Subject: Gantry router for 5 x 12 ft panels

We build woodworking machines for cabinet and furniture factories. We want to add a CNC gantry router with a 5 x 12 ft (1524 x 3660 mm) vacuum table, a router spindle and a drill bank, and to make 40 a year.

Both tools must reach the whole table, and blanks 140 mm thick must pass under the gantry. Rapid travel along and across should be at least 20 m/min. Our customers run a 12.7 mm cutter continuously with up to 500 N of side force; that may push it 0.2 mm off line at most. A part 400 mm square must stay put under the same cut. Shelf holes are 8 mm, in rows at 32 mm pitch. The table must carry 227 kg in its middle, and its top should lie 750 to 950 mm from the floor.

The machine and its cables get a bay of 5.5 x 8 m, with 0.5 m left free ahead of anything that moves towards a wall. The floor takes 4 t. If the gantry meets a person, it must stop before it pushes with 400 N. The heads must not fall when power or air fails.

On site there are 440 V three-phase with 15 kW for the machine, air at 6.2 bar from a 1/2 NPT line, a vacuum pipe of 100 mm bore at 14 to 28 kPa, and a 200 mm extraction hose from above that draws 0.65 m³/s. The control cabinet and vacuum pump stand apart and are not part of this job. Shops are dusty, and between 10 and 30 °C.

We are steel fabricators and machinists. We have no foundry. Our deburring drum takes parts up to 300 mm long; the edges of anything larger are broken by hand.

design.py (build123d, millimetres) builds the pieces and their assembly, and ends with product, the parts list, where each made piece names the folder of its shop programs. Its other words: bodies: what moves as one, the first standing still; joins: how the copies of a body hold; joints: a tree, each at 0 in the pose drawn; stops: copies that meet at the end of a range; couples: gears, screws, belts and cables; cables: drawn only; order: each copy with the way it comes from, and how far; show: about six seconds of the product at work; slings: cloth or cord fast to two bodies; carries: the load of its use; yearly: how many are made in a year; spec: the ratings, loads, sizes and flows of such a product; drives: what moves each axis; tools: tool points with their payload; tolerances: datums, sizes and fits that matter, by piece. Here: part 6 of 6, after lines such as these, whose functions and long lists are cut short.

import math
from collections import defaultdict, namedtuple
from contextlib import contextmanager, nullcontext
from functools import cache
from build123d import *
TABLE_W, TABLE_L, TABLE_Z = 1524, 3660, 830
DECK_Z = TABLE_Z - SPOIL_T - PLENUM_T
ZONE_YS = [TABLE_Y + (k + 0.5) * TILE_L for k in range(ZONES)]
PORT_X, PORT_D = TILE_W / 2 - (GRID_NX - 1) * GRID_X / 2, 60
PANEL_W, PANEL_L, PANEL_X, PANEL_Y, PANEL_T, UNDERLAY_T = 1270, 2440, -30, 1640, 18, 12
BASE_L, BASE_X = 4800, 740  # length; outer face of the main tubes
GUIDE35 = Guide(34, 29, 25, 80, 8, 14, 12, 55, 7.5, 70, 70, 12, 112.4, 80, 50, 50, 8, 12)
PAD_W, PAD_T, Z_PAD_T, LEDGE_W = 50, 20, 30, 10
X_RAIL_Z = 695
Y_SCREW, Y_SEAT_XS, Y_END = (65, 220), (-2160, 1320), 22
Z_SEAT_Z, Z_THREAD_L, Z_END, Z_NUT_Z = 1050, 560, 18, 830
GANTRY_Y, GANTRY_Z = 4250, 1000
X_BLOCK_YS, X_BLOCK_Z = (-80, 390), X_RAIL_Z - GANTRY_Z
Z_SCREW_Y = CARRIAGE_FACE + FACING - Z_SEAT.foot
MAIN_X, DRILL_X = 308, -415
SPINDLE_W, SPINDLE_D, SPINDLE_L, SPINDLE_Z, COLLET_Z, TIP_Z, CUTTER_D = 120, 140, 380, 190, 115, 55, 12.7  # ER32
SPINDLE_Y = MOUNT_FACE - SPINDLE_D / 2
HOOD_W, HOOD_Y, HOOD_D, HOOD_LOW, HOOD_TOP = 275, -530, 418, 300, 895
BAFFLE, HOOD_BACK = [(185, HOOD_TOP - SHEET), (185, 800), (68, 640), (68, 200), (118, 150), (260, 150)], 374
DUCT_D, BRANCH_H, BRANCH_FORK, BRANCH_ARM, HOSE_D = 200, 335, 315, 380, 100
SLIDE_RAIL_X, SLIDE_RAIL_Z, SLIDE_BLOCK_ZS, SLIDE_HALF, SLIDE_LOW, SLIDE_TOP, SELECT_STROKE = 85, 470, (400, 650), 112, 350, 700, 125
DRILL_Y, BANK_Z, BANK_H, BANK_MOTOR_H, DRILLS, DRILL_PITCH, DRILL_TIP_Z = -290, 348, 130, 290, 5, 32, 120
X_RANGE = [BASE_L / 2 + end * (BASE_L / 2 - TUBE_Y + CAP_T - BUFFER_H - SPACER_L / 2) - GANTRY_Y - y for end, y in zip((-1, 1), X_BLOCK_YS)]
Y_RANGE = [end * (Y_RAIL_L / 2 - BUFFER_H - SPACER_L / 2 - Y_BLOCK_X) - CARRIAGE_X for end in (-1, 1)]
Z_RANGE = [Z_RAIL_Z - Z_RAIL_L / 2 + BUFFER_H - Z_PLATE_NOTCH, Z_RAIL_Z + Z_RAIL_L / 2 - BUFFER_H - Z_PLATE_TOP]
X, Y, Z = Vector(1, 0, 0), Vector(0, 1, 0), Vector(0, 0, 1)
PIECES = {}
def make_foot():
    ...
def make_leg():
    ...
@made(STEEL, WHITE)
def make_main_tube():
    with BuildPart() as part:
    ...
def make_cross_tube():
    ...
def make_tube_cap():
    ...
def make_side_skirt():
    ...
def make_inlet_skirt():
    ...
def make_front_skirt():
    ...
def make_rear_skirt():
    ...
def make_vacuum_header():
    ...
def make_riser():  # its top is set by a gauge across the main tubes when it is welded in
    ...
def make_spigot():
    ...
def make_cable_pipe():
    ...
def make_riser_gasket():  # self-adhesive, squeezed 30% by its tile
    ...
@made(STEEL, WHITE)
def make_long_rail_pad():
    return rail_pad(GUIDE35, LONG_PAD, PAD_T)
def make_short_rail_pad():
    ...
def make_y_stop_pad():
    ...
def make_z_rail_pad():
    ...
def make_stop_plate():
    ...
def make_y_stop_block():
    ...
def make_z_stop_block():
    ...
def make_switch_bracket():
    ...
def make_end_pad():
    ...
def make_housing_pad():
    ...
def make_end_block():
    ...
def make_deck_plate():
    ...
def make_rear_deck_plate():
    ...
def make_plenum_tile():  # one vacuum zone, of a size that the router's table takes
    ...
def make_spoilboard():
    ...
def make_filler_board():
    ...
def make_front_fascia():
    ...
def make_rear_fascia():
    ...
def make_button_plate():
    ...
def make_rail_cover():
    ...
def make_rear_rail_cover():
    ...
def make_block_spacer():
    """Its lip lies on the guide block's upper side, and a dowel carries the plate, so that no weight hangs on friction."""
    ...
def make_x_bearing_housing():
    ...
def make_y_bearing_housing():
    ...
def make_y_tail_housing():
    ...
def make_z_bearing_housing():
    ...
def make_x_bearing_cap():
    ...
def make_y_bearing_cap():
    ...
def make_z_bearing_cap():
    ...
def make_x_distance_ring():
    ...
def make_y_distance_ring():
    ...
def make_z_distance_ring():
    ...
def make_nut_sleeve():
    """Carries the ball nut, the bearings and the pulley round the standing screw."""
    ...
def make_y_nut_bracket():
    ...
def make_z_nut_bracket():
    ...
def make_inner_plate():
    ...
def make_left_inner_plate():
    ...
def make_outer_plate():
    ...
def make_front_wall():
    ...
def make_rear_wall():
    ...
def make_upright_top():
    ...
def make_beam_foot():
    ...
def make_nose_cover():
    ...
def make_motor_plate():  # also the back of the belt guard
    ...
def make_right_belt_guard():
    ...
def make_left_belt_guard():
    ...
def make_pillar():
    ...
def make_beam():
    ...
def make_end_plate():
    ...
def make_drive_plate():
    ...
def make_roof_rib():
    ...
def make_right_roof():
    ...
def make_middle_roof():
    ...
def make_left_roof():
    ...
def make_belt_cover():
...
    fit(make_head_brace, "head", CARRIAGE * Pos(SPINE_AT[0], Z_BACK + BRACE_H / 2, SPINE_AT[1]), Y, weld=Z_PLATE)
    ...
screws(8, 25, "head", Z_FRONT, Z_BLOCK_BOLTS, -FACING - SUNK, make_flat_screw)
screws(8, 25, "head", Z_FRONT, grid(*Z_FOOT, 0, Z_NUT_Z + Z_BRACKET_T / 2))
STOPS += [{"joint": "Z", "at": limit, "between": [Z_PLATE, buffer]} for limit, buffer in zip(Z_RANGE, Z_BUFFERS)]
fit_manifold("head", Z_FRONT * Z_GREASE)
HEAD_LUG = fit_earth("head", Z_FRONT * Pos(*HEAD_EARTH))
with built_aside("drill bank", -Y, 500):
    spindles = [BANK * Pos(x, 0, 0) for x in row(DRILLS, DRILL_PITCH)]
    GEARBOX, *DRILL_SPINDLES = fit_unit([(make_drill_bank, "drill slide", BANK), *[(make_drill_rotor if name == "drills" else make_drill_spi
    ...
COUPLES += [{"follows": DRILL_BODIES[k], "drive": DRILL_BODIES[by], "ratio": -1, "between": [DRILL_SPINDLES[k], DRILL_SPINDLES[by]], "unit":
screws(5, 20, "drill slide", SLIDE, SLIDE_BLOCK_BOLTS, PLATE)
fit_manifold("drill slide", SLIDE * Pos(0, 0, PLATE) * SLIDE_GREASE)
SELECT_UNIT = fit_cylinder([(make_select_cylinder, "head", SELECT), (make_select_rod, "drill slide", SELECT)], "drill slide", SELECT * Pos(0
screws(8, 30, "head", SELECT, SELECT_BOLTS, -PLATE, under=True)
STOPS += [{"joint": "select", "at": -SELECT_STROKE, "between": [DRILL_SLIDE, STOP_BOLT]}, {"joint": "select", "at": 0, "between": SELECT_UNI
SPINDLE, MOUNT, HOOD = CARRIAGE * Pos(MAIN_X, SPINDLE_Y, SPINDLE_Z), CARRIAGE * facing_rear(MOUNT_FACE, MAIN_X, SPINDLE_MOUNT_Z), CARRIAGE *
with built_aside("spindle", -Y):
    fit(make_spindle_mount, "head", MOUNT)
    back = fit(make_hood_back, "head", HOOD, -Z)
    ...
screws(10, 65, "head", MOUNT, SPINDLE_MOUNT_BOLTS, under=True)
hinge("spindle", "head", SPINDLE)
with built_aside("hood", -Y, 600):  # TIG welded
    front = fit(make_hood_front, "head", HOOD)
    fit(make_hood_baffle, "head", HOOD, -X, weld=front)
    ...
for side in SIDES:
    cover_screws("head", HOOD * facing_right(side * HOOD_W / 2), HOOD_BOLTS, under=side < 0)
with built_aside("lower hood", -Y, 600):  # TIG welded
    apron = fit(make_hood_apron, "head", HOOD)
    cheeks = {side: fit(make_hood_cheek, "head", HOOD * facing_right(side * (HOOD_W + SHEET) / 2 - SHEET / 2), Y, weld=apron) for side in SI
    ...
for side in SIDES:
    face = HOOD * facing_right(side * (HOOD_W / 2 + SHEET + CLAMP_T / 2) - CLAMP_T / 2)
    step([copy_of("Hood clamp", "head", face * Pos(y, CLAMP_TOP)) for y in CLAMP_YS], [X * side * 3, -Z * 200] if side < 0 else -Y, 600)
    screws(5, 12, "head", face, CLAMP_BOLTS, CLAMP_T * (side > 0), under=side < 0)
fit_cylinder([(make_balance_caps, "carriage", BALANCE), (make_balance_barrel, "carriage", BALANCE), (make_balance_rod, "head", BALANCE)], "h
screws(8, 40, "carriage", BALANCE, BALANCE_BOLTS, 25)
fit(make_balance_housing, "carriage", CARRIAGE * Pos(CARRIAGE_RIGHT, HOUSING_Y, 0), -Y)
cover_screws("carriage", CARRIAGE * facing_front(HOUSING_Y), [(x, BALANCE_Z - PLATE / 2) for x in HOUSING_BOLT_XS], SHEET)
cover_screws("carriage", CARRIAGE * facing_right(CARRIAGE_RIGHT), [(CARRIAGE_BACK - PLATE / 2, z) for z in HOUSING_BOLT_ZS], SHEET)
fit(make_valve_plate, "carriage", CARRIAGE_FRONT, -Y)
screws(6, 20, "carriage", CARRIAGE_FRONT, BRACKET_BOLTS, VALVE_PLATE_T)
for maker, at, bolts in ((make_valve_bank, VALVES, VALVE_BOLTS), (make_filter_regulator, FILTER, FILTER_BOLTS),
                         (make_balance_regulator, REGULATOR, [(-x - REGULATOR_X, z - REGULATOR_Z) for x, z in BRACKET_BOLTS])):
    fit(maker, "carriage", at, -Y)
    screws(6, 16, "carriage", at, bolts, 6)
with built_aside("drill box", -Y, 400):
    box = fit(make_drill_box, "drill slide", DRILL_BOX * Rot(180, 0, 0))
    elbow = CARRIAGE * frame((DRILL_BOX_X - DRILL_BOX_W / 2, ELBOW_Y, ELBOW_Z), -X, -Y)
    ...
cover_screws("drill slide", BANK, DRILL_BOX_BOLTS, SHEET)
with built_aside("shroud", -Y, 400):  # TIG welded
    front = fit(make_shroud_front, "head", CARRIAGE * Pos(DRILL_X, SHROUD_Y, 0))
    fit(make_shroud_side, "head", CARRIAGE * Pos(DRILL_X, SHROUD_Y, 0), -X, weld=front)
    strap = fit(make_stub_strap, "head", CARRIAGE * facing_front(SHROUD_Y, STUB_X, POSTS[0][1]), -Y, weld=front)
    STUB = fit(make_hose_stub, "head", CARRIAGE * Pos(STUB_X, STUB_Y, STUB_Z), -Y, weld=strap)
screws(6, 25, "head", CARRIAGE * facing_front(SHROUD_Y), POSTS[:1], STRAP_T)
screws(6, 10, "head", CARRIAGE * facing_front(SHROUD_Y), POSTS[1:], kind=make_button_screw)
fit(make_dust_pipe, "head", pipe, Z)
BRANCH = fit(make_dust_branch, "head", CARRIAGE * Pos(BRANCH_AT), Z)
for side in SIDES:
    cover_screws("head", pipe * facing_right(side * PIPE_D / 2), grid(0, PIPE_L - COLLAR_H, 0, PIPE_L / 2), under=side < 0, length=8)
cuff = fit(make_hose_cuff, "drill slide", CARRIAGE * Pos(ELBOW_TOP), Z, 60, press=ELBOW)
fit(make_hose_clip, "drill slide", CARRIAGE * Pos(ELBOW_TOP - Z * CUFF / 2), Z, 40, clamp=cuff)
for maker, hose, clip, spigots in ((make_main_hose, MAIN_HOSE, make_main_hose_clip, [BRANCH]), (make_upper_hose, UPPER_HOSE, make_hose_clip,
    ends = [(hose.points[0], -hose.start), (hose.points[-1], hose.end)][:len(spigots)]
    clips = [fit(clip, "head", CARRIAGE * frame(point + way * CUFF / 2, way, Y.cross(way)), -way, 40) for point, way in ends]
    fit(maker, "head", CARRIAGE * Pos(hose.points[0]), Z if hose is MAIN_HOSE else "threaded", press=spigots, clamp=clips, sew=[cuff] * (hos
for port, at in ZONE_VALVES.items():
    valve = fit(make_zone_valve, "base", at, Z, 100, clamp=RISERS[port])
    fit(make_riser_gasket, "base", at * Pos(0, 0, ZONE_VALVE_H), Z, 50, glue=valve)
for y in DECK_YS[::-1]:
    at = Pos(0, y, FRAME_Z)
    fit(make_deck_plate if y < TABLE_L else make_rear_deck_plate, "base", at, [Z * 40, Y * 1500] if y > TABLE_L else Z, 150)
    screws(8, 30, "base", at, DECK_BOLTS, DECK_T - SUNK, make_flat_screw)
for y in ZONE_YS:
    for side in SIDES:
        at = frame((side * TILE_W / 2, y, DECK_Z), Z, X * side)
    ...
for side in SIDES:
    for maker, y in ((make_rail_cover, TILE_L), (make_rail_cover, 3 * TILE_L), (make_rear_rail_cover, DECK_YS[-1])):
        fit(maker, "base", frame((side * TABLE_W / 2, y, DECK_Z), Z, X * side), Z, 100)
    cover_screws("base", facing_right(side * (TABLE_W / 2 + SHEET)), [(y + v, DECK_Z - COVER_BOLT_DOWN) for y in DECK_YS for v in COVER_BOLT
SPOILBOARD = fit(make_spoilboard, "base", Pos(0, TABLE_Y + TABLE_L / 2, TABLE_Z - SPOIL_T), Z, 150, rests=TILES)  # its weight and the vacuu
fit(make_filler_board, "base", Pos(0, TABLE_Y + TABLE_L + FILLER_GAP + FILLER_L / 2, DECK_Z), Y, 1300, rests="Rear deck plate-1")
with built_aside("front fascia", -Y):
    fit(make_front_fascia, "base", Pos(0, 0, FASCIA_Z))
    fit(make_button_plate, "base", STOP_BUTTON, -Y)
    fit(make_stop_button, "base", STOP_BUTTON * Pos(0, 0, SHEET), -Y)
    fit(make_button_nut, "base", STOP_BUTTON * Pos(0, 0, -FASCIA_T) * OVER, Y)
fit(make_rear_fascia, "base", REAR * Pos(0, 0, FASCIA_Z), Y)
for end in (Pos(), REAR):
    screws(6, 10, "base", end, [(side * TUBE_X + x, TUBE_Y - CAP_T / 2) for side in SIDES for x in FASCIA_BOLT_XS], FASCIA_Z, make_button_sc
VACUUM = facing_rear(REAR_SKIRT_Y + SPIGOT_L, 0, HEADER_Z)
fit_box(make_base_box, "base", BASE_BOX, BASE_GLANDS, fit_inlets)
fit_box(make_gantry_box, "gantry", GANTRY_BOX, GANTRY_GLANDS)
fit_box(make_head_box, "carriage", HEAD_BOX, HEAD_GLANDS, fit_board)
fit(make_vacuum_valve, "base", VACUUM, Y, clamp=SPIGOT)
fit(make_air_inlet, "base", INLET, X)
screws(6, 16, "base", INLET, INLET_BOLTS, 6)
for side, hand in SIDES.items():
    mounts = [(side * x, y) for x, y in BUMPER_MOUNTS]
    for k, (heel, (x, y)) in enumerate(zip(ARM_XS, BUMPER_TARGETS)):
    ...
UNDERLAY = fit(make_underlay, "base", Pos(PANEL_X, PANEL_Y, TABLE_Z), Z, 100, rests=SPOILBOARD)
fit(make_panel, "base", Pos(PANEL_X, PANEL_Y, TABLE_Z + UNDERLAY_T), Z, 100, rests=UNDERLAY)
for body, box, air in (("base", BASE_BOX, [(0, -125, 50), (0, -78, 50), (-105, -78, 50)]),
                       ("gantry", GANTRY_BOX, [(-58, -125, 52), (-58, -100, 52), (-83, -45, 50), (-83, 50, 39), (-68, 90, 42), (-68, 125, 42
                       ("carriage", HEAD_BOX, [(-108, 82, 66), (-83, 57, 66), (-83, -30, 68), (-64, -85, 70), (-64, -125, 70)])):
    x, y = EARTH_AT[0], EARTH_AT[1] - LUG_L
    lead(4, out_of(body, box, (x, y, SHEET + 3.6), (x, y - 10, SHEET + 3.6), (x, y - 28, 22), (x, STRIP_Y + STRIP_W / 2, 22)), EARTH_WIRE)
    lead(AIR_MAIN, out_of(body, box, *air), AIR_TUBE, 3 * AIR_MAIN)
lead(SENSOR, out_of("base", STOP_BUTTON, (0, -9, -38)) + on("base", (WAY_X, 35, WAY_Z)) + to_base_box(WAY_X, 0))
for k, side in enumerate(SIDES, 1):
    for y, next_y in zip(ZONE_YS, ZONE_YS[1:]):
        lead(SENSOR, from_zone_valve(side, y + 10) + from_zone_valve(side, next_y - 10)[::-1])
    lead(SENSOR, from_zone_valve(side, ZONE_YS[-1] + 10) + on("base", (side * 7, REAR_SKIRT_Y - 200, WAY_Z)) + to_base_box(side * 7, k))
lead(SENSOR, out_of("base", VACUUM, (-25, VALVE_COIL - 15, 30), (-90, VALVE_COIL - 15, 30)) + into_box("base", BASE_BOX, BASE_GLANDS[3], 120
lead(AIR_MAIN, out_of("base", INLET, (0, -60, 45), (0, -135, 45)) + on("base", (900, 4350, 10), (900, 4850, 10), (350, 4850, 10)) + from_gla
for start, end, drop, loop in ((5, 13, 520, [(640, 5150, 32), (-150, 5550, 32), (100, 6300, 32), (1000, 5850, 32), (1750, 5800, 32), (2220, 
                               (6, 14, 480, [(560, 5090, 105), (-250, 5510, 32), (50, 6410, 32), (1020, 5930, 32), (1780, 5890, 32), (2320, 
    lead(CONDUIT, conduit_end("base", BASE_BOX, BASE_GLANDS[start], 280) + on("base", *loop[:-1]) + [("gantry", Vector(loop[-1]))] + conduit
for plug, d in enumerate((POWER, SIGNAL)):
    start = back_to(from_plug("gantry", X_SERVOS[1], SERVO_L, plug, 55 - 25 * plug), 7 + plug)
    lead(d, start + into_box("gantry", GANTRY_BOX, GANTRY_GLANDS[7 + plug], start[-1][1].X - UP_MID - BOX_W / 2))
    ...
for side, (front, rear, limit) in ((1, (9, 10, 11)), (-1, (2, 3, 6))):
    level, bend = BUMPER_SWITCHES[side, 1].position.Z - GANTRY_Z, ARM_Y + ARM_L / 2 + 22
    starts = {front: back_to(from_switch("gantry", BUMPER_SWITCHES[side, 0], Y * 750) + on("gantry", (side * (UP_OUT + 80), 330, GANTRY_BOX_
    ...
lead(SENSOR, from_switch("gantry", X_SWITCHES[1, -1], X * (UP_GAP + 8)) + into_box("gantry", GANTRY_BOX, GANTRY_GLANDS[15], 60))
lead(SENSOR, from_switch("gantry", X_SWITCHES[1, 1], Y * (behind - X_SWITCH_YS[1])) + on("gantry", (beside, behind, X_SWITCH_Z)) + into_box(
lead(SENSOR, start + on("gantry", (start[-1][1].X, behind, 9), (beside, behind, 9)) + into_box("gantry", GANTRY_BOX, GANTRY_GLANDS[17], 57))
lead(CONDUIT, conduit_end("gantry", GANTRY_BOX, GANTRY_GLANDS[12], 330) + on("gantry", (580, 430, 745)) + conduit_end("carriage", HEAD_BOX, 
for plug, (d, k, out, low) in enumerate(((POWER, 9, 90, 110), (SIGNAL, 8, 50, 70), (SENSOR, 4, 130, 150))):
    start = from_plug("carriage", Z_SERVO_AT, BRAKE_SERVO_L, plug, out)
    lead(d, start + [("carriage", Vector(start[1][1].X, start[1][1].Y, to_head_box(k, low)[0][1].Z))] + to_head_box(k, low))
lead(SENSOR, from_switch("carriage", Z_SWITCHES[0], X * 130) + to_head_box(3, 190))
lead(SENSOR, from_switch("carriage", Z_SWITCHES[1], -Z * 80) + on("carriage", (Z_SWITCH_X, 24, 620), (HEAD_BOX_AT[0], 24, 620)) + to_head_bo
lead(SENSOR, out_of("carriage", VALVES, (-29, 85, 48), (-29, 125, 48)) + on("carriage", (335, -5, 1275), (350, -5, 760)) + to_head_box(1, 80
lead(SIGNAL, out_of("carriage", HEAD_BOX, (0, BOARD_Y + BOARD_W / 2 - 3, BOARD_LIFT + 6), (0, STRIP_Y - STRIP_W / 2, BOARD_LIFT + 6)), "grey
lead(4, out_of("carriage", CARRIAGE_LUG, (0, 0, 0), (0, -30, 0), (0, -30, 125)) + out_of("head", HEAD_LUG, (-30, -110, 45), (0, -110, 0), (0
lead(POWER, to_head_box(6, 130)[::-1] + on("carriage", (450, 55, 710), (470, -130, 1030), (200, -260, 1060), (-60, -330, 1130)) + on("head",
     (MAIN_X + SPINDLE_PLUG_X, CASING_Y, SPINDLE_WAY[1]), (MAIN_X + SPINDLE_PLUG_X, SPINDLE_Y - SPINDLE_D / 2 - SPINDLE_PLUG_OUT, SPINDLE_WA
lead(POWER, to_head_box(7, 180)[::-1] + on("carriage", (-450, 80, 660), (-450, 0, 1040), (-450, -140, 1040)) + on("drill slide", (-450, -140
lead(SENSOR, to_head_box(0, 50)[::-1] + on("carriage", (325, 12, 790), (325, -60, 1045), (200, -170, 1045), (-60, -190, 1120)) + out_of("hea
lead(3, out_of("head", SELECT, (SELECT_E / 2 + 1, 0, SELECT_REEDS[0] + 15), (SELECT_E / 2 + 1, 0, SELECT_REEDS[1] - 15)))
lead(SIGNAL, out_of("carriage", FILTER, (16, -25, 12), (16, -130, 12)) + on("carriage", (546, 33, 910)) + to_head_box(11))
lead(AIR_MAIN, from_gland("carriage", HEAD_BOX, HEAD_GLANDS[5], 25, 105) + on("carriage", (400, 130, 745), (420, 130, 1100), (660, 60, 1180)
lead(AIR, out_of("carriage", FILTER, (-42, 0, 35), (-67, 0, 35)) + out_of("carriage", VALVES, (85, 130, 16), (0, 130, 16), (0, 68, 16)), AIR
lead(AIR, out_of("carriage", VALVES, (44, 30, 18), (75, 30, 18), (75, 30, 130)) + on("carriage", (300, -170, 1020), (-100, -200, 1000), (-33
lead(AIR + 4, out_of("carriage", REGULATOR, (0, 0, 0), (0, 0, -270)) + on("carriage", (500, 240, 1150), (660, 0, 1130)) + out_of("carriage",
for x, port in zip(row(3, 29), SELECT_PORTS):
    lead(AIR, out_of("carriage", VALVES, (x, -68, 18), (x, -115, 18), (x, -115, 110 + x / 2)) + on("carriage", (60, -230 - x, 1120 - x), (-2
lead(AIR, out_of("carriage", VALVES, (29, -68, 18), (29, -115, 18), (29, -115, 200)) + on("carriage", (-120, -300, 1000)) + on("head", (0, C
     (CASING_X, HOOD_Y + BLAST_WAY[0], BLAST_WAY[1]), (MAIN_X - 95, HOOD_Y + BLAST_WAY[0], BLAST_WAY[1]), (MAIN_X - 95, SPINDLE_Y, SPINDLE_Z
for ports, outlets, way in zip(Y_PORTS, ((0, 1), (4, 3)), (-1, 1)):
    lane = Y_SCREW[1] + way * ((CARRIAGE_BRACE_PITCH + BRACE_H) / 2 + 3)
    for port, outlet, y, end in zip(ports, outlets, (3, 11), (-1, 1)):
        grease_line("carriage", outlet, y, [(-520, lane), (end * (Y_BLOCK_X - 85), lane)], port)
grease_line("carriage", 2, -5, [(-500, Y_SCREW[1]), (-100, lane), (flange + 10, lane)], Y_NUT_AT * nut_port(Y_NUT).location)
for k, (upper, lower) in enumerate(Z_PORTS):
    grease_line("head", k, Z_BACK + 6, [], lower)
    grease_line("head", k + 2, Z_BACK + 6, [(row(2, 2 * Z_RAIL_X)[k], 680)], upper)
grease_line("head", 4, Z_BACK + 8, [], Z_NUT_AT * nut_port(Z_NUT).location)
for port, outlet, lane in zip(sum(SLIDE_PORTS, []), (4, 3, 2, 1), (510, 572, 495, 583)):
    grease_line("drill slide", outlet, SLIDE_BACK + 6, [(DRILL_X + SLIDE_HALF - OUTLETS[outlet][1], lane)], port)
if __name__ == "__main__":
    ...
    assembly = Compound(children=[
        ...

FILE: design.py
        *[at * make_short_rail_pad() for at in PLACES["Short rail pad"]],  # Short rail pad
        *[at * make_tube_cap() for at in PLACES["Tube cap"]],  # Tube cap
        *[at * make_leg() for at in PLACES["Leg"]],  # Leg
        *[at * make_foot() for at in PLACES["Foot"]],  # Foot
        *[at * make_end_pad() for at in PLACES["End pad"]],  # End pad
        *[at * make_side_skirt() for at in PLACES["Side skirt"]],  # Side skirt
        *[at * make_inlet_skirt() for at in PLACES["Inlet skirt"]],  # Inlet skirt
        *[at * make_cross_tube() for at in PLACES["Cross tube"]],  # Cross tube
        *[at * make_front_skirt() for at in PLACES["Front skirt"]],  # Front skirt
        *[at * make_rear_skirt() for at in PLACES["Rear skirt"]],  # Rear skirt
        *[at * make_cable_pipe() for at in PLACES["Cable pipe"]],  # Cable pipe
        *[at * make_vacuum_header() for at in PLACES["Vacuum header"]],  # Vacuum header
        *[at * make_riser() for at in PLACES["Riser"]],  # Riser
        *[at * make_spigot() for at in PLACES["Spigot"]],  # Spigot
        *[at * make_skirt_grommet() for at in PLACES["Skirt grommet"]],  # Skirt grommet
        *[at * make_skirt_nut() for at in PLACES["Skirt nut"]],  # Skirt nut
        *[at * make_levelling_screw() for at in PLACES["Levelling screw"]],  # Levelling screw
        *[at * make_x_rail() for at in PLACES["X rail"]],  # X rail
        *[at * make_guide_block() for at in PLACES["Guide block"]],  # Guide block
        *[at * make_stop_plate() for at in PLACES["Stop plate"]],  # Stop plate
        *[at * make_buffer() for at in PLACES["Buffer"]],  # Buffer
        *[at * make_block_spacer() for at in PLACES["Block spacer"]],  # Block spacer
        *[at * make_dowel() for at in PLACES["Dowel"]],  # Dowel
        *[at * make_x_ball_screw() for at in PLACES["X ball screw"]],  # X ball screw
        *[at * make_x_ball_nut() for at in PLACES["X ball nut"]],  # X ball nut
        *[at * make_nut_sleeve() for at in PLACES["Nut sleeve"]],  # Nut sleeve
        *[at * make_x_bearing_housing() for at in PLACES["X bearing housing"]],  # X bearing housing
        *[at * make_x_bearing_outer() for at in PLACES["X bearing outer"]],  # X bearing outer
        *[at * make_x_bearing_inner() for at in PLACES["X bearing inner"]],  # X bearing inner
        *[at * make_x_bearing_cap() for at in PLACES["X bearing cap"]],  # X bearing cap
        *[at * make_x_distance_ring() for at in PLACES["X distance ring"]],  # X distance ring
        *[at * make_low_key() for at in PLACES["Low key"]],  # Low key
        *[at * make_x_pulley() for at in PLACES["X pulley"]],  # X pulley
        *[at * make_x_lock_nut() for at in PLACES["X lock nut"]],  # X lock nut
        *[at * make_end_block() for at in PLACES["End block"]],  # End block
        *[at * make_tension_nut() for at in PLACES["Tension nut"]],  # Tension nut
        *[at * make_inner_plate() for at in PLACES["Inner plate"]],  # Inner plate
        *[at * make_front_wall() for at in PLACES["Front wall"]],  # Front wall
        *[at * make_rear_wall() for at in PLACES["Rear wall"]],  # Rear wall
        *[at * make_upright_top() for at in PLACES["Upright top"]],  # Upright top
        *[at * make_outer_plate() for at in PLACES["Outer plate"]],  # Outer plate
        *[at * make_left_inner_plate() for at in PLACES["Left inner plate"]],  # Left inner plate
        *[at * make_beam() for at in PLACES["Beam"]],  # Beam
        *[at * make_y_stop_pad() for at in PLACES["Y stop pad"]],  # Y stop pad
        *[at * make_beam_foot() for at in PLACES["Beam foot"]],  # Beam foot
        *[at * make_housing_pad() for at in PLACES["Housing pad"]],  # Housing pad
        *[at * make_bumper_hanger() for at in PLACES["Bumper hanger"]],  # Bumper hanger
        *[at * make_drive_plate() for at in PLACES["Drive plate"]],  # Drive plate
        *[at * make_end_plate() for at in PLACES["End plate"]],  # End plate
        *[at * make_roof_rib() for at in PLACES["Roof rib"]],  # Roof rib
        *[at * make_bellows_track() for at in PLACES["Bellows track"]],  # Bellows track
        *[at * make_motor_plate() for at in PLACES["Motor plate"]],  # Motor plate
        *[at * make_servo_stator() for at in PLACES["Servo stator"]],  # Servo stator
        *[at * make_servo_rotor() for at in PLACES["Servo rotor"]],  # Servo rotor
        *[at * make_servo_screw() for at in PLACES["Servo screw"]],  # Servo screw
        *[at * make_servo_nut() for at in PLACES["Servo nut"]],  # Servo nut
        *[at * make_key() for at in PLACES["Key"]],  # Key
        *[at * make_servo_pulley() for at in PLACES["Servo pulley"]],  # Servo pulley
        *[at * make_x_belt() for at in PLACES["X belt"]],  # X belt
        *[at * make_pillar() for at in PLACES["Pillar"]],  # Pillar
        *[at * make_right_belt_guard() for at in PLACES["Right belt guard"]],  # Right belt guard
        *[at * make_switch_bracket() for at in PLACES["Switch bracket"]],  # Switch bracket
        *[at * make_x_limit_switch() for at in PLACES["X limit switch"]],  # X limit switch
        *[at * make_switch_nut() for at in PLACES["Switch nut"]],  # Switch nut
        *[at * make_nose_cover() for at in PLACES["Nose cover"]],  # Nose cover
        *[at * make_left_belt_guard() for at in PLACES["Left belt guard"]],  # Left belt guard
        *[at * make_y_rail() for at in PLACES["Y rail"]],  # Y rail
        *[at * make_y_stop_block() for at in PLACES["Y stop block"]],  # Y stop block
        *[at * make_y_buffer() for at in PLACES["Y buffer"]],  # Y buffer
        *[at * make_limit_switch() for at in PLACES["Limit switch"]],  # Limit switch
        *[at * make_y_ball_screw() for at in PLACES["Y ball screw"]],  # Y ball screw
        *[at * make_y_ball_nut() for at in PLACES["Y ball nut"]],  # Y ball nut
        *[at * make_y_nut_bracket() for at in PLACES["Y nut bracket"]],  # Y nut bracket
        *[at * make_y_bearing_housing() for at in PLACES["Y bearing housing"]],  # Y bearing housing
        *[at * make_y_bearing_outer() for at in PLACES["Y bearing outer"]],  # Y bearing outer
        *[at * make_y_bearing_inner() for at in PLACES["Y bearing inner"]],  # Y bearing inner
        *[at * make_y_bearing_cap() for at in PLACES["Y bearing cap"]],  # Y bearing cap
        *[at * make_y_distance_ring() for at in PLACES["Y distance ring"]],  # Y distance ring
        *[at * make_y_lock_nut() for at in PLACES["Y lock nut"]],  # Y lock nut
        *[at * make_y_tail_housing() for at in PLACES["Y tail housing"]],  # Y tail housing
        *[at * make_y_pulley() for at in PLACES["Y pulley"]],  # Y pulley
        *[at * make_y_belt() for at in PLACES["Y belt"]],  # Y belt
        *[at * make_outer_sill() for at in PLACES["Outer sill"]],  # Outer sill
        *[at * make_middle_sill() for at in PLACES["Middle sill"]],  # Middle sill
        *[at * make_left_bellows() for at in PLACES["Left bellows"]],  # Left bellows
        *[at * make_bellows_bar() for at in PLACES["Bellows bar"]],  # Bellows bar
        *[at * make_right_bellows() for at in PLACES["Right bellows"]],  # Right bellows
        *[at * make_right_roof() for at in PLACES["Right roof"]],  # Right roof
        *[at * make_middle_roof() for at in PLACES["Middle roof"]],  # Middle roof
        *[at * make_left_roof() for at in PLACES["Left roof"]],  # Left roof
        *[at * make_grommet() for at in PLACES["Grommet"]],  # Grommet
        *[at * make_belt_cover() for at in PLACES["Belt cover"]],  # Belt cover
        *[at * make_cable_tray() for at in PLACES["Cable tray"]],  # Cable tray
        *[at * make_carriage_plate() for at in PLACES["Carriage plate"]],  # Carriage plate
        *[at * make_z_rail_pad() for at in PLACES["Z rail pad"]],  # Z rail pad
        *[at * make_carriage_brace() for at in PLACES["Carriage brace"]],  # Carriage brace
        *[at * make_tower_rib() for at in PLACES["Tower rib"]],  # Tower rib
        *[at * make_tower_shelf() for at in PLACES["Tower shelf"]],  # Tower shelf
        *[at * make_balance_shelf() for at in PLACES["Balance shelf"]],  # Balance shelf
        *[at * make_z_rail() for at in PLACES["Z rail"]],  # Z rail
        *[at * make_z_block() for at in PLACES["Z block"]],  # Z block
        *[at * make_z_stop_block() for at in PLACES["Z stop block"]],  # Z stop block
        *[at * make_grease_manifold() for at in PLACES["Grease manifold"]],  # Grease manifold
        *[at * make_earth_lug() for at in PLACES["Earth lug"]],  # Earth lug
        *[at * make_z_ball_screw() for at in PLACES["Z ball screw"]],  # Z ball screw
        *[at * make_z_ball_nut() for at in PLACES["Z ball nut"]],  # Z ball nut
        *[at * make_z_nut_bracket() for at in PLACES["Z nut bracket"]],  # Z nut bracket
        *[at * make_z_bearing_housing() for at in PLACES["Z bearing housing"]],  # Z bearing housing
        *[at * make_z_bearing_outer() for at in PLACES["Z bearing outer"]],  # Z bearing outer
        *[at * make_z_bearing_inner() for at in PLACES["Z bearing inner"]],  # Z bearing inner
        *[at * make_z_bearing_cap() for at in PLACES["Z bearing cap"]],  # Z bearing cap
        *[at * make_z_distance_ring() for at in PLACES["Z distance ring"]],  # Z distance ring
        *[at * make_z_lock_nut() for at in PLACES["Z lock nut"]],  # Z lock nut
        *[at * make_z_pulley() for at in PLACES["Z pulley"]],  # Z pulley
        *[at * make_z_servo_stator() for at in PLACES["Z servo stator"]],  # Z servo stator
        *[at * make_z_servo_rotor() for at in PLACES["Z servo rotor"]],  # Z servo rotor
        *[at * make_z_belt() for at in PLACES["Z belt"]],  # Z belt
        *[at * make_top_box() for at in PLACES["Top box"]],  # Top box
        *[at * make_z_plate() for at in PLACES["Z plate"]],  # Z plate
        *[at * make_head_brace() for at in PLACES["Head brace"]],  # Head brace
        *[at * make_cylinder_lug() for at in PLACES["Cylinder lug"]],  # Cylinder lug
        *[at * make_stop_lug() for at in PLACES["Stop lug"]],  # Stop lug
        *[at * make_shroud_post() for at in PLACES["Shroud post"]],  # Shroud post
        *[at * make_stop_nut() for at in PLACES["Stop nut"]],  # Stop nut
        *[at * make_stop_bolt() for at in PLACES["Stop bolt"]],  # Stop bolt
        *[at * make_slide_rail() for at in PLACES["Slide rail"]],  # Slide rail
        *[at * make_slide_block() for at in PLACES["Slide block"]],  # Slide block
        *[at * make_drill_bank() for at in PLACES["Drill bank"]],  # Drill bank
        *[at * make_drill_spindle() for at in PLACES["Drill spindle"]],  # Drill spindle
        *[at * make_drill_rotor() for at in PLACES["Drill rotor"]],  # Drill rotor
        *[at * make_drill_back() for at in PLACES["Drill back"]],  # Drill back
        *[at * make_drill_brush() for at in PLACES["Drill brush"]],  # Drill brush
        *[at * make_drill_slide() for at in PLACES["Drill slide"]],  # Drill slide
        *[at * make_right_drill() for at in PLACES["Right drill"]],  # Right drill
        *[at * make_left_drill() for at in PLACES["Left drill"]],  # Left drill
        *[at * make_clevis() for at in PLACES["Clevis"]],  # Clevis
        *[at * make_clevis_pin() for at in PLACES["Clevis pin"]],  # Clevis pin
        *[at * make_pin_clip() for at in PLACES["Pin clip"]],  # Pin clip
        *[at * make_select_cylinder() for at in PLACES["Select cylinder"]],  # Select cylinder
        *[at * make_select_rod() for at in PLACES["Select rod"]],  # Select rod
        *[at * make_spindle_mount() for at in PLACES["Spindle mount"]],  # Spindle mount
        *[at * make_hood_back() for at in PLACES["Hood back"]],  # Hood back
        *[at * make_side_brush() for at in PLACES["Side brush"]],  # Side brush
        *[at * make_spindle_stator() for at in PLACES["Spindle stator"]],  # Spindle stator
        *[at * make_spindle_rotor() for at in PLACES["Spindle rotor"]],  # Spindle rotor
        *[at * make_collet() for at in PLACES["Collet"]],  # Collet
        *[at * make_cutter() for at in PLACES["Cutter"]],  # Cutter
        *[at * make_hood_front() for at in PLACES["Hood front"]],  # Hood front
        *[at * make_hood_baffle() for at in PLACES["Hood baffle"]],  # Hood baffle
        *[at * make_hood_top() for at in PLACES["Hood top"]],  # Hood top
        *[at * make_hood_collar() for at in PLACES["Hood collar"]],  # Hood collar
        *[at * make_side_casing() for at in PLACES["Side casing"]],  # Side casing
        *[at * make_casing_cap() for at in PLACES["Casing cap"]],  # Casing cap
        *[at * make_clinch_nut() for at in PLACES["Clinch nut"]],  # Clinch nut
        *[at * make_hood_apron() for at in PLACES["Hood apron"]],  # Hood apron
        *[at * make_hood_cheek() for at in PLACES["Hood cheek"]],  # Hood cheek
        *[at * make_small_grommet() for at in PLACES["Small grommet"]],  # Small grommet
        *[at * make_front_brush() for at in PLACES["Front brush"]],  # Front brush
        *[at * make_corner_brush() for at in PLACES["Corner brush"]],  # Corner brush
        *[at * make_hood_door() for at in PLACES["Hood door"]],  # Hood door
        *[at * make_thumb_screw() for at in PLACES["Thumb screw"]],  # Thumb screw
        *[at * make_hood_clamp() for at in PLACES["Hood clamp"]],  # Hood clamp
        *[at * make_balance_caps() for at in PLACES["Balance caps"]],  # Balance caps
        *[at * make_balance_barrel() for at in PLACES["Balance barrel"]],  # Balance barrel
        *[at * make_balance_rod() for at in PLACES["Balance rod"]],  # Balance rod
        *[at * make_balance_housing() for at in PLACES["Balance housing"]],  # Balance housing
        *[at * make_valve_plate() for at in PLACES["Valve plate"]],  # Valve plate
        *[at * make_valve_bank() for at in PLACES["Valve bank"]],  # Valve bank
        *[at * make_filter_regulator() for at in PLACES["Filter regulator"]],  # Filter regulator
        *[at * make_balance_regulator() for at in PLACES["Balance regulator"]],  # Balance regulator
        *[at * make_drill_box() for at in PLACES["Drill box"]],  # Drill box
        *[at * make_drill_hatch() for at in PLACES["Drill hatch"]],  # Drill hatch
        *[at * make_dust_elbow() for at in PLACES["Dust elbow"]],  # Dust elbow
        *[at * make_drill_side_brush() for at in PLACES["Drill side brush"]],  # Drill side brush
        *[at * make_shroud_front() for at in PLACES["Shroud front"]],  # Shroud front
        *[at * make_shroud_side() for at in PLACES["Shroud side"]],  # Shroud side
        *[at * make_stub_strap() for at in PLACES["Stub strap"]],  # Stub strap
        *[at * make_hose_stub() for at in PLACES["Hose stub"]],  # Hose stub
        *[at * make_dust_pipe() for at in PLACES["Dust pipe"]],  # Dust pipe
        *[at * make_dust_branch() for at in PLACES["Dust branch"]],  # Dust branch
        *[at * make_hose_cuff() for at in PLACES["Hose cuff"]],  # Hose cuff
        *[at * make_hose_clip() for at in PLACES["Hose clip"]],  # Hose clip
        *[at * make_main_hose_clip() for at in PLACES["Main hose clip"]],  # Main hose clip
        *[at * make_main_hose() for at in PLACES["Main hose"]],  # Main hose
        *[at * make_upper_hose() for at in PLACES["Upper hose"]],  # Upper hose
        *[at * make_lower_hose() for at in PLACES["Lower hose"]],  # Lower hose
        *[at * make_zone_valve() for at in PLACES["Zone valve"]],  # Zone valve
        *[at * make_riser_gasket() for at in PLACES["Riser gasket"]],  # Riser gasket
        *[at * make_rear_deck_plate() for at in PLACES["Rear deck plate"]],  # Rear deck plate
        *[at * make_deck_plate() for at in PLACES["Deck plate"]],  # Deck plate
        *[at * make_plenum_tile() for at in PLACES["Plenum tile"]],  # Plenum tile
        *[at * make_tile_screw() for at in PLACES["Tile screw"]],  # Tile screw
        *[at * make_plenum_seal() for at in PLACES["Plenum seal"]],  # Plenum seal
        *[at * make_rail_cover() for at in PLACES["Rail cover"]],  # Rail cover
        *[at * make_rear_rail_cover() for at in PLACES["Rear rail cover"]],  # Rear rail cover
        *[at * make_spoilboard() for at in PLACES["Spoilboard"]],  # Spoilboard
        *[at * make_filler_board() for at in PLACES["Filler board"]],  # Filler board
        *[at * make_front_fascia() for at in PLACES["Front fascia"]],  # Front fascia
        *[at * make_button_plate() for at in PLACES["Button plate"]],  # Button plate
        *[at * make_stop_button() for at in PLACES["Stop button"]],  # Stop button
        *[at * make_button_nut() for at in PLACES["Button nut"]],  # Button nut
        *[at * make_rear_fascia() for at in PLACES["Rear fascia"]],  # Rear fascia
        *[at * make_base_box() for at in PLACES["Base box"]],  # Base box
        *[at * make_strip_standoff() for at in PLACES["Strip standoff"]],  # Strip standoff
        *[at * make_small_gland() for at in PLACES["Small gland"]],  # Small gland
        *[at * make_small_panel_nut() for at in PLACES["Small panel nut"]],  # Small panel nut
        *[at * make_large_gland() for at in PLACES["Large gland"]],  # Large gland
        *[at * make_large_panel_nut() for at in PLACES["Large panel nut"]],  # Large panel nut
        *[at * make_conduit_gland() for at in PLACES["Conduit gland"]],  # Conduit gland
        *[at * make_conduit_nut() for at in PLACES["Conduit nut"]],  # Conduit nut
        *[at * make_power_inlet() for at in PLACES["Power inlet"]],  # Power inlet
        *[at * make_power_inlet_nut() for at in PLACES["Power inlet nut"]],  # Power inlet nut
        *[at * make_control_inlet() for at in PLACES["Control inlet"]],  # Control inlet
        *[at * make_control_inlet_nut() for at in PLACES["Control inlet nut"]],  # Control inlet nut
        *[at * make_encoder_inlet() for at in PLACES["Encoder inlet"]],  # Encoder inlet
        *[at * make_encoder_inlet_nut() for at in PLACES["Encoder inlet nut"]],  # Encoder inlet nut
        *[at * make_terminal_strip() for at in PLACES["Terminal strip"]],  # Terminal strip
        *[at * make_lid_post() for at in PLACES["Lid post"]],  # Lid post
        *[at * make_box_lid() for at in PLACES["Box lid"]],  # Box lid
        *[at * make_lid_gasket() for at in PLACES["Lid gasket"]],  # Lid gasket
        *[at * make_gantry_box() for at in PLACES["Gantry box"]],  # Gantry box
        *[at * make_head_box() for at in PLACES["Head box"]],  # Head box
        *[at * make_board_standoff() for at in PLACES["Board standoff"]],  # Board standoff
        *[at * make_head_board() for at in PLACES["Head board"]],  # Head board
        *[at * make_vacuum_valve() for at in PLACES["Vacuum valve"]],  # Vacuum valve
        *[at * make_air_inlet() for at in PLACES["Air inlet"]],  # Air inlet
        *[at * make_bumper_arm() for at in PLACES["Bumper arm"]],  # Bumper arm
        *[at * make_bumper_switch() for at in PLACES["Bumper switch"]],  # Bumper switch
        *[at * make_rubber_mount() for at in PLACES["Rubber mount"]],  # Rubber mount
        *[at * make_bumper() for at in PLACES["Bumper"]],  # Bumper
        *[at * make_bumper_rib() for at in PLACES["Bumper rib"]],  # Bumper rib
        *[at * make_bumper_target() for at in PLACES["Bumper target"]],  # Bumper target
        *[at * make_underlay() for at in PLACES["Underlay"]],  # Underlay
        *[at * make_panel() for at in PLACES["Panel"]],  # Panel
        *[at * make_cap_screw(8, 30) for at in PLACES["Cap screw M8x30"]],  # Cap screw M8x30
        *[at * make_cap_screw(12, 40) for at in PLACES["Cap screw M12x40"]],  # Cap screw M12x40
        *[at * make_cap_screw(8, 25) for at in PLACES["Cap screw M8x25"]],  # Cap screw M8x25
        *[at * make_cap_screw(6, 16) for at in PLACES["Cap screw M6x16"]],  # Cap screw M6x16
        *[at * make_set_screw(5, 8) for at in PLACES["Set screw M5x8"]],  # Set screw M5x8
        *[at * make_cap_screw(8, 90) for at in PLACES["Cap screw M8x90"]],  # Cap screw M8x90
        *[at * make_set_screw(8, 16) for at in PLACES["Set screw M8x16"]],  # Set screw M8x16
        *[at * make_cap_screw(16, 40) for at in PLACES["Cap screw M16x40"]],  # Cap screw M16x40
        *[at * make_cap_screw(8, 20) for at in PLACES["Cap screw M8x20"]],  # Cap screw M8x20
        *[at * make_cap_screw(6, 80) for at in PLACES["Cap screw M6x80"]],  # Cap screw M6x80
        *[at * make_cap_screw(5, 12) for at in PLACES["Cap screw M5x12"]],  # Cap screw M5x12
        *[at * make_button_screw(5, 10) for at in PLACES["Button screw M5x10"]],  # Button screw M5x10
        *[at * make_cap_screw(10, 80) for at in PLACES["Cap screw M10x80"]],  # Cap screw M10x80

        *[at * make_cap_screw(10, 30) for at in PLACES["Cap screw M10x30"]],  # Cap screw M10x30
        *[at * make_cap_screw(8, 85) for at in PLACES["Cap screw M8x85"]],  # Cap screw M8x85
        *[at * make_button_screw(5, 25) for at in PLACES["Button screw M5x25"]],  # Button screw M5x25
        *[at * make_cap_screw(10, 16) for at in PLACES["Cap screw M10x16"]],  # Cap screw M10x16
        *[at * make_cap_screw(6, 25) for at in PLACES["Cap screw M6x25"]],  # Cap screw M6x25
        *[at * make_cap_screw(10, 60) for at in PLACES["Cap screw M10x60"]],  # Cap screw M10x60
        *[at * make_cap_screw(10, 65) for at in PLACES["Cap screw M10x65"]],  # Cap screw M10x65
        *[at * make_button_screw(6, 12) for at in PLACES["Button screw M6x12"]],  # Button screw M6x12
        *[at * make_cap_screw(8, 65) for at in PLACES["Cap screw M8x65"]],  # Cap screw M8x65
        *[at * make_cap_screw(5, 20) for at in PLACES["Cap screw M5x20"]],  # Cap screw M5x20
        *[at * make_flat_screw(8, 25) for at in PLACES["Flat screw M8x25"]],  # Flat screw M8x25
        *[at * make_cap_screw(8, 55) for at in PLACES["Cap screw M8x55"]],  # Cap screw M8x55
        *[at * make_button_screw(5, 8) for at in PLACES["Button screw M5x8"]],  # Button screw M5x8
        *[at * make_cap_screw(8, 40) for at in PLACES["Cap screw M8x40"]],  # Cap screw M8x40
        *[at * make_cap_screw(6, 20) for at in PLACES["Cap screw M6x20"]],  # Cap screw M6x20
        *[at * make_button_screw(6, 10) for at in PLACES["Button screw M6x10"]],  # Button screw M6x10
        *[at * make_flat_screw(8, 30) for at in PLACES["Flat screw M8x30"]],  # Flat screw M8x30
        *[at * make_flat_screw(5, 25) for at in PLACES["Flat screw M5x25"]],  # Flat screw M5x25
        *[at * make_button_screw(5, 12) for at in PLACES["Button screw M5x12"]],  # Button screw M5x12
        *[at * make_cap_screw(3, 6) for at in PLACES["Cap screw M3x6"]],  # Cap screw M3x6
        *[at * make_cap_screw(10, 20) for at in PLACES["Cap screw M10x20"]],  # Cap screw M10x20
    ])

PANEL_TOP = TABLE_Z + UNDERLAY_T + PANEL_T - GANTRY_Z
ROUT_Z, BORE_Z = PANEL_TOP + 1 - TIP_Z, PANEL_TOP + 1 - DRILL_TIP_Z + SELECT_STROKE

product = {
    "name": "Moving-gantry CNC router, 5 x 12 ft",
    "yearly": 40,
    "pieces": PIECES,
    "bodies": BODIES,
    "joins": JOINS,
    "joints": [
        {"name": "X", "type": "slide", "on": "base", "moves": "gantry", "at": [BASE_X + PAD_T + GUIDE35.h, GANTRY_Y + sum(X_BLOCK_YS) / 2, X_RAIL_Z], "axis": [0, 1, 0], "range": X_RANGE},
        {"name": "Y", "type": "slide", "on": "gantry", "moves": "carriage", "at": listed(spot(CARRIAGE, 0, *Y_SCREW)), "axis": [1, 0, 0], "range": Y_RANGE},
        {"name": "Z", "type": "slide", "on": "carriage", "moves": "head", "at": listed(spot(CARRIAGE, 0, Z_SCREW_Y, Z_NUT_Z)), "axis": [0, 0, 1], "range": Z_RANGE},
        {"name": "select", "type": "slide", "on": "head", "moves": "drill slide", "at": listed(spot(SLIDE, 0, SLIDE_RAIL_Z, 0)), "axis": [0, 0, 1], "range": [-SELECT_STROKE, 0]},
        *JOINTS,
    ],
    "stops": STOPS,
    "couples": COUPLES,
    "drives": [
        *DRIVES,
        {"joint": "select", "by": SELECT_UNIT, "rated": 990, "peak": 1180, "speed": SELECT_STROKE},
        {"joint": "spindle", "by": SPINDLE_UNIT, "rated": 4, "peak": 6, "speed": 18000 * 6},
        {"joint": "drills", "by": [GEARBOX, DRILL_SPINDLES[2]], "rated": 4, "peak": 9, "speed": 3450 * 6},
    ],
    "tools": [
        {"on": CUTTER, "at": listed(spot(CARRIAGE, MAIN_X, SPINDLE_Y, TIP_Z)), "payload_kg": 2},
        {"on": GEARBOX, "at": listed(spot(CARRIAGE, DRILL_X, DRILL_Y, DRILL_TIP_Z)), "payload_kg": 1},
    ],
    "slings": [["Left bellows-1", "gantry", "carriage"], ["Right bellows-1", "gantry", "carriage"], ["Lower hose-1", "head", "drill slide"]],  # pleated cloth and a cloth hose, each fast at both ends
    # Supply: the cabinet (440 V, three-phase) feeds three keyed inlets of different sizes on the base box; two floor conduits lead on to the gantry box, a third to the head box.
    #   Power inlet, 19 pins: six motors and earth. Encoder inlet, 61 pins: four encoders of 14 cores and a screen each, whose cables pass the boxes unbroken.
    #   Control inlet, 48 pins: head board 12, stop button 4, bumper switches 8, X and Y switches 5, zone valves 8, vacuum valve and its switch 2, thermistor 2, pressure switch 1, 24 V and 0 V 4.
    #   Power and control take 65 of a strip's 72 ways. Every feed is fused in the cabinet, behind its isolator. The earth core goes to a lug in each box, and on in the power leads to each motor.
    #   230 V servo amplifiers, 6 A (12 A peak): right X, left X and Y servo, each by a 12 mm power lead and an 8 mm encoder lead (5 V, 0.2 A) from the gantry box.
    #   230 V servo amplifier, 4 A (8 A peak): Z servo, by the same two leads from the head box.
    #   380 V inverter with braking resistor and safe torque off, 16 A: spindle and its thermistor, by a 12 mm lead from the head box. 440 V contactor, 3 A: drill motor, likewise.
    #   24 V supply, 10 A: head board (2 A fuse), whose outputs work the valve bank (3 x 0.13 A) and whose inputs take both Z switches and the reed switches, by 6 mm leads;
    #   pressure switch at the head box; X, Y and bumper switches at the gantry box; vacuum valve (0.8 A) and zone valves (8 x 0.33 A, a five-core lead for each row) at the base box.
    #   Stop circuit, 24 V, two channels: the stop button's two contacts and the two outputs of each bumper switch hold the cabinet's safety relay. When one opens, it stops all six motors:
    #   the drill motor's contactor drops at once; servos and spindle are braked, then the inverter's torque is switched off and two main contactors in series cut the feeds of amplifiers, inverter and drill motor.
    #   The Z brake (0.8 A) gets its 24 V through the relay's contacts, and its 0 V through the head board: either closes it. The vacuum stays on, and nothing starts again without a reset.
    #   Axis switches are inputs of the controller, outside the stop circuit. Each stops its axis and bars that direction. At power-up Z homes on its upper switch, Y on its left and each X side on its rear one, then on the encoder's index.
    #   Air, 6.2 bar: inlet block, signal conduit, filter regulator; then valve bank (select cylinder, air blast) and, behind a check valve, balance regulator (counterbalance).
    "cables": CABLES,
    "order": ORDER[0],
    "show": [
        {"move": {"X": -1700, "Y": 450, "spindle": -720}, "seconds": 1.5},
        {"move": {"Z": ROUT_Z, "spindle": -1440}, "seconds": 0.5},
        {"move": {"X": -3300, "spindle": -2880}, "seconds": 1},
        {"move": {"Y": 1300, "spindle": -3780}, "seconds": 0.6},
        {"move": {"X": -1700, "spindle": -5220}, "seconds": 1},
        {"move": {"Y": 450, "spindle": -6120}, "seconds": 0.6},
        {"move": {"Z": 0, "select": -SELECT_STROKE, "X": -1850, "Y": 1600}, "seconds": 0.6},
        {"move": {"Z": BORE_Z, "drills": -1080}, "seconds": 0.5},
        {"move": {"Z": 0, "select": 0, "drills": -1800}, "seconds": 0.5},
        {"move": {"X": 0, "Y": 0}, "seconds": 1.5},
    ],
    "tolerances": {"together": [["Beam foot", "Upright top"]]},
    "carries": [{"on": [SPOILBOARD], "newtons": 2230}],
    "spec": {
        "grams": 3050000,  # estimate, without cabinet and vacuum pump
        "volts": 440,
        "watts": 15000,
        "loads": [{"on": CUTTER, "newtons": 500, "way": way, "at": listed(spot(CARRIAGE, MAIN_X, SPINDLE_Y, TIP_Z + PANEL_T / 2))} for way in ([1, 0, 0], [0, 1, 0])],  # a full cut, across and along the table
        "flows": [
            {"of": "air", "bar": 0.28, "in": [PORT_X, ZONE_YS[-1], DECK_Z], "out": listed(spot(VACUUM, 0, 0, 90)), "bore": 55},  # hold-down vacuum
            {"of": "air", "bar": 0.03, "in": listed(spot(HOOD, 0, BAFFLE[2][0] / 2, HOOD_LOW + 10)), "out": listed(spot(CARRIAGE, BRANCH_AT + Z * BRANCH_H)), "bore": 140},  # chips
        ],
    },
}
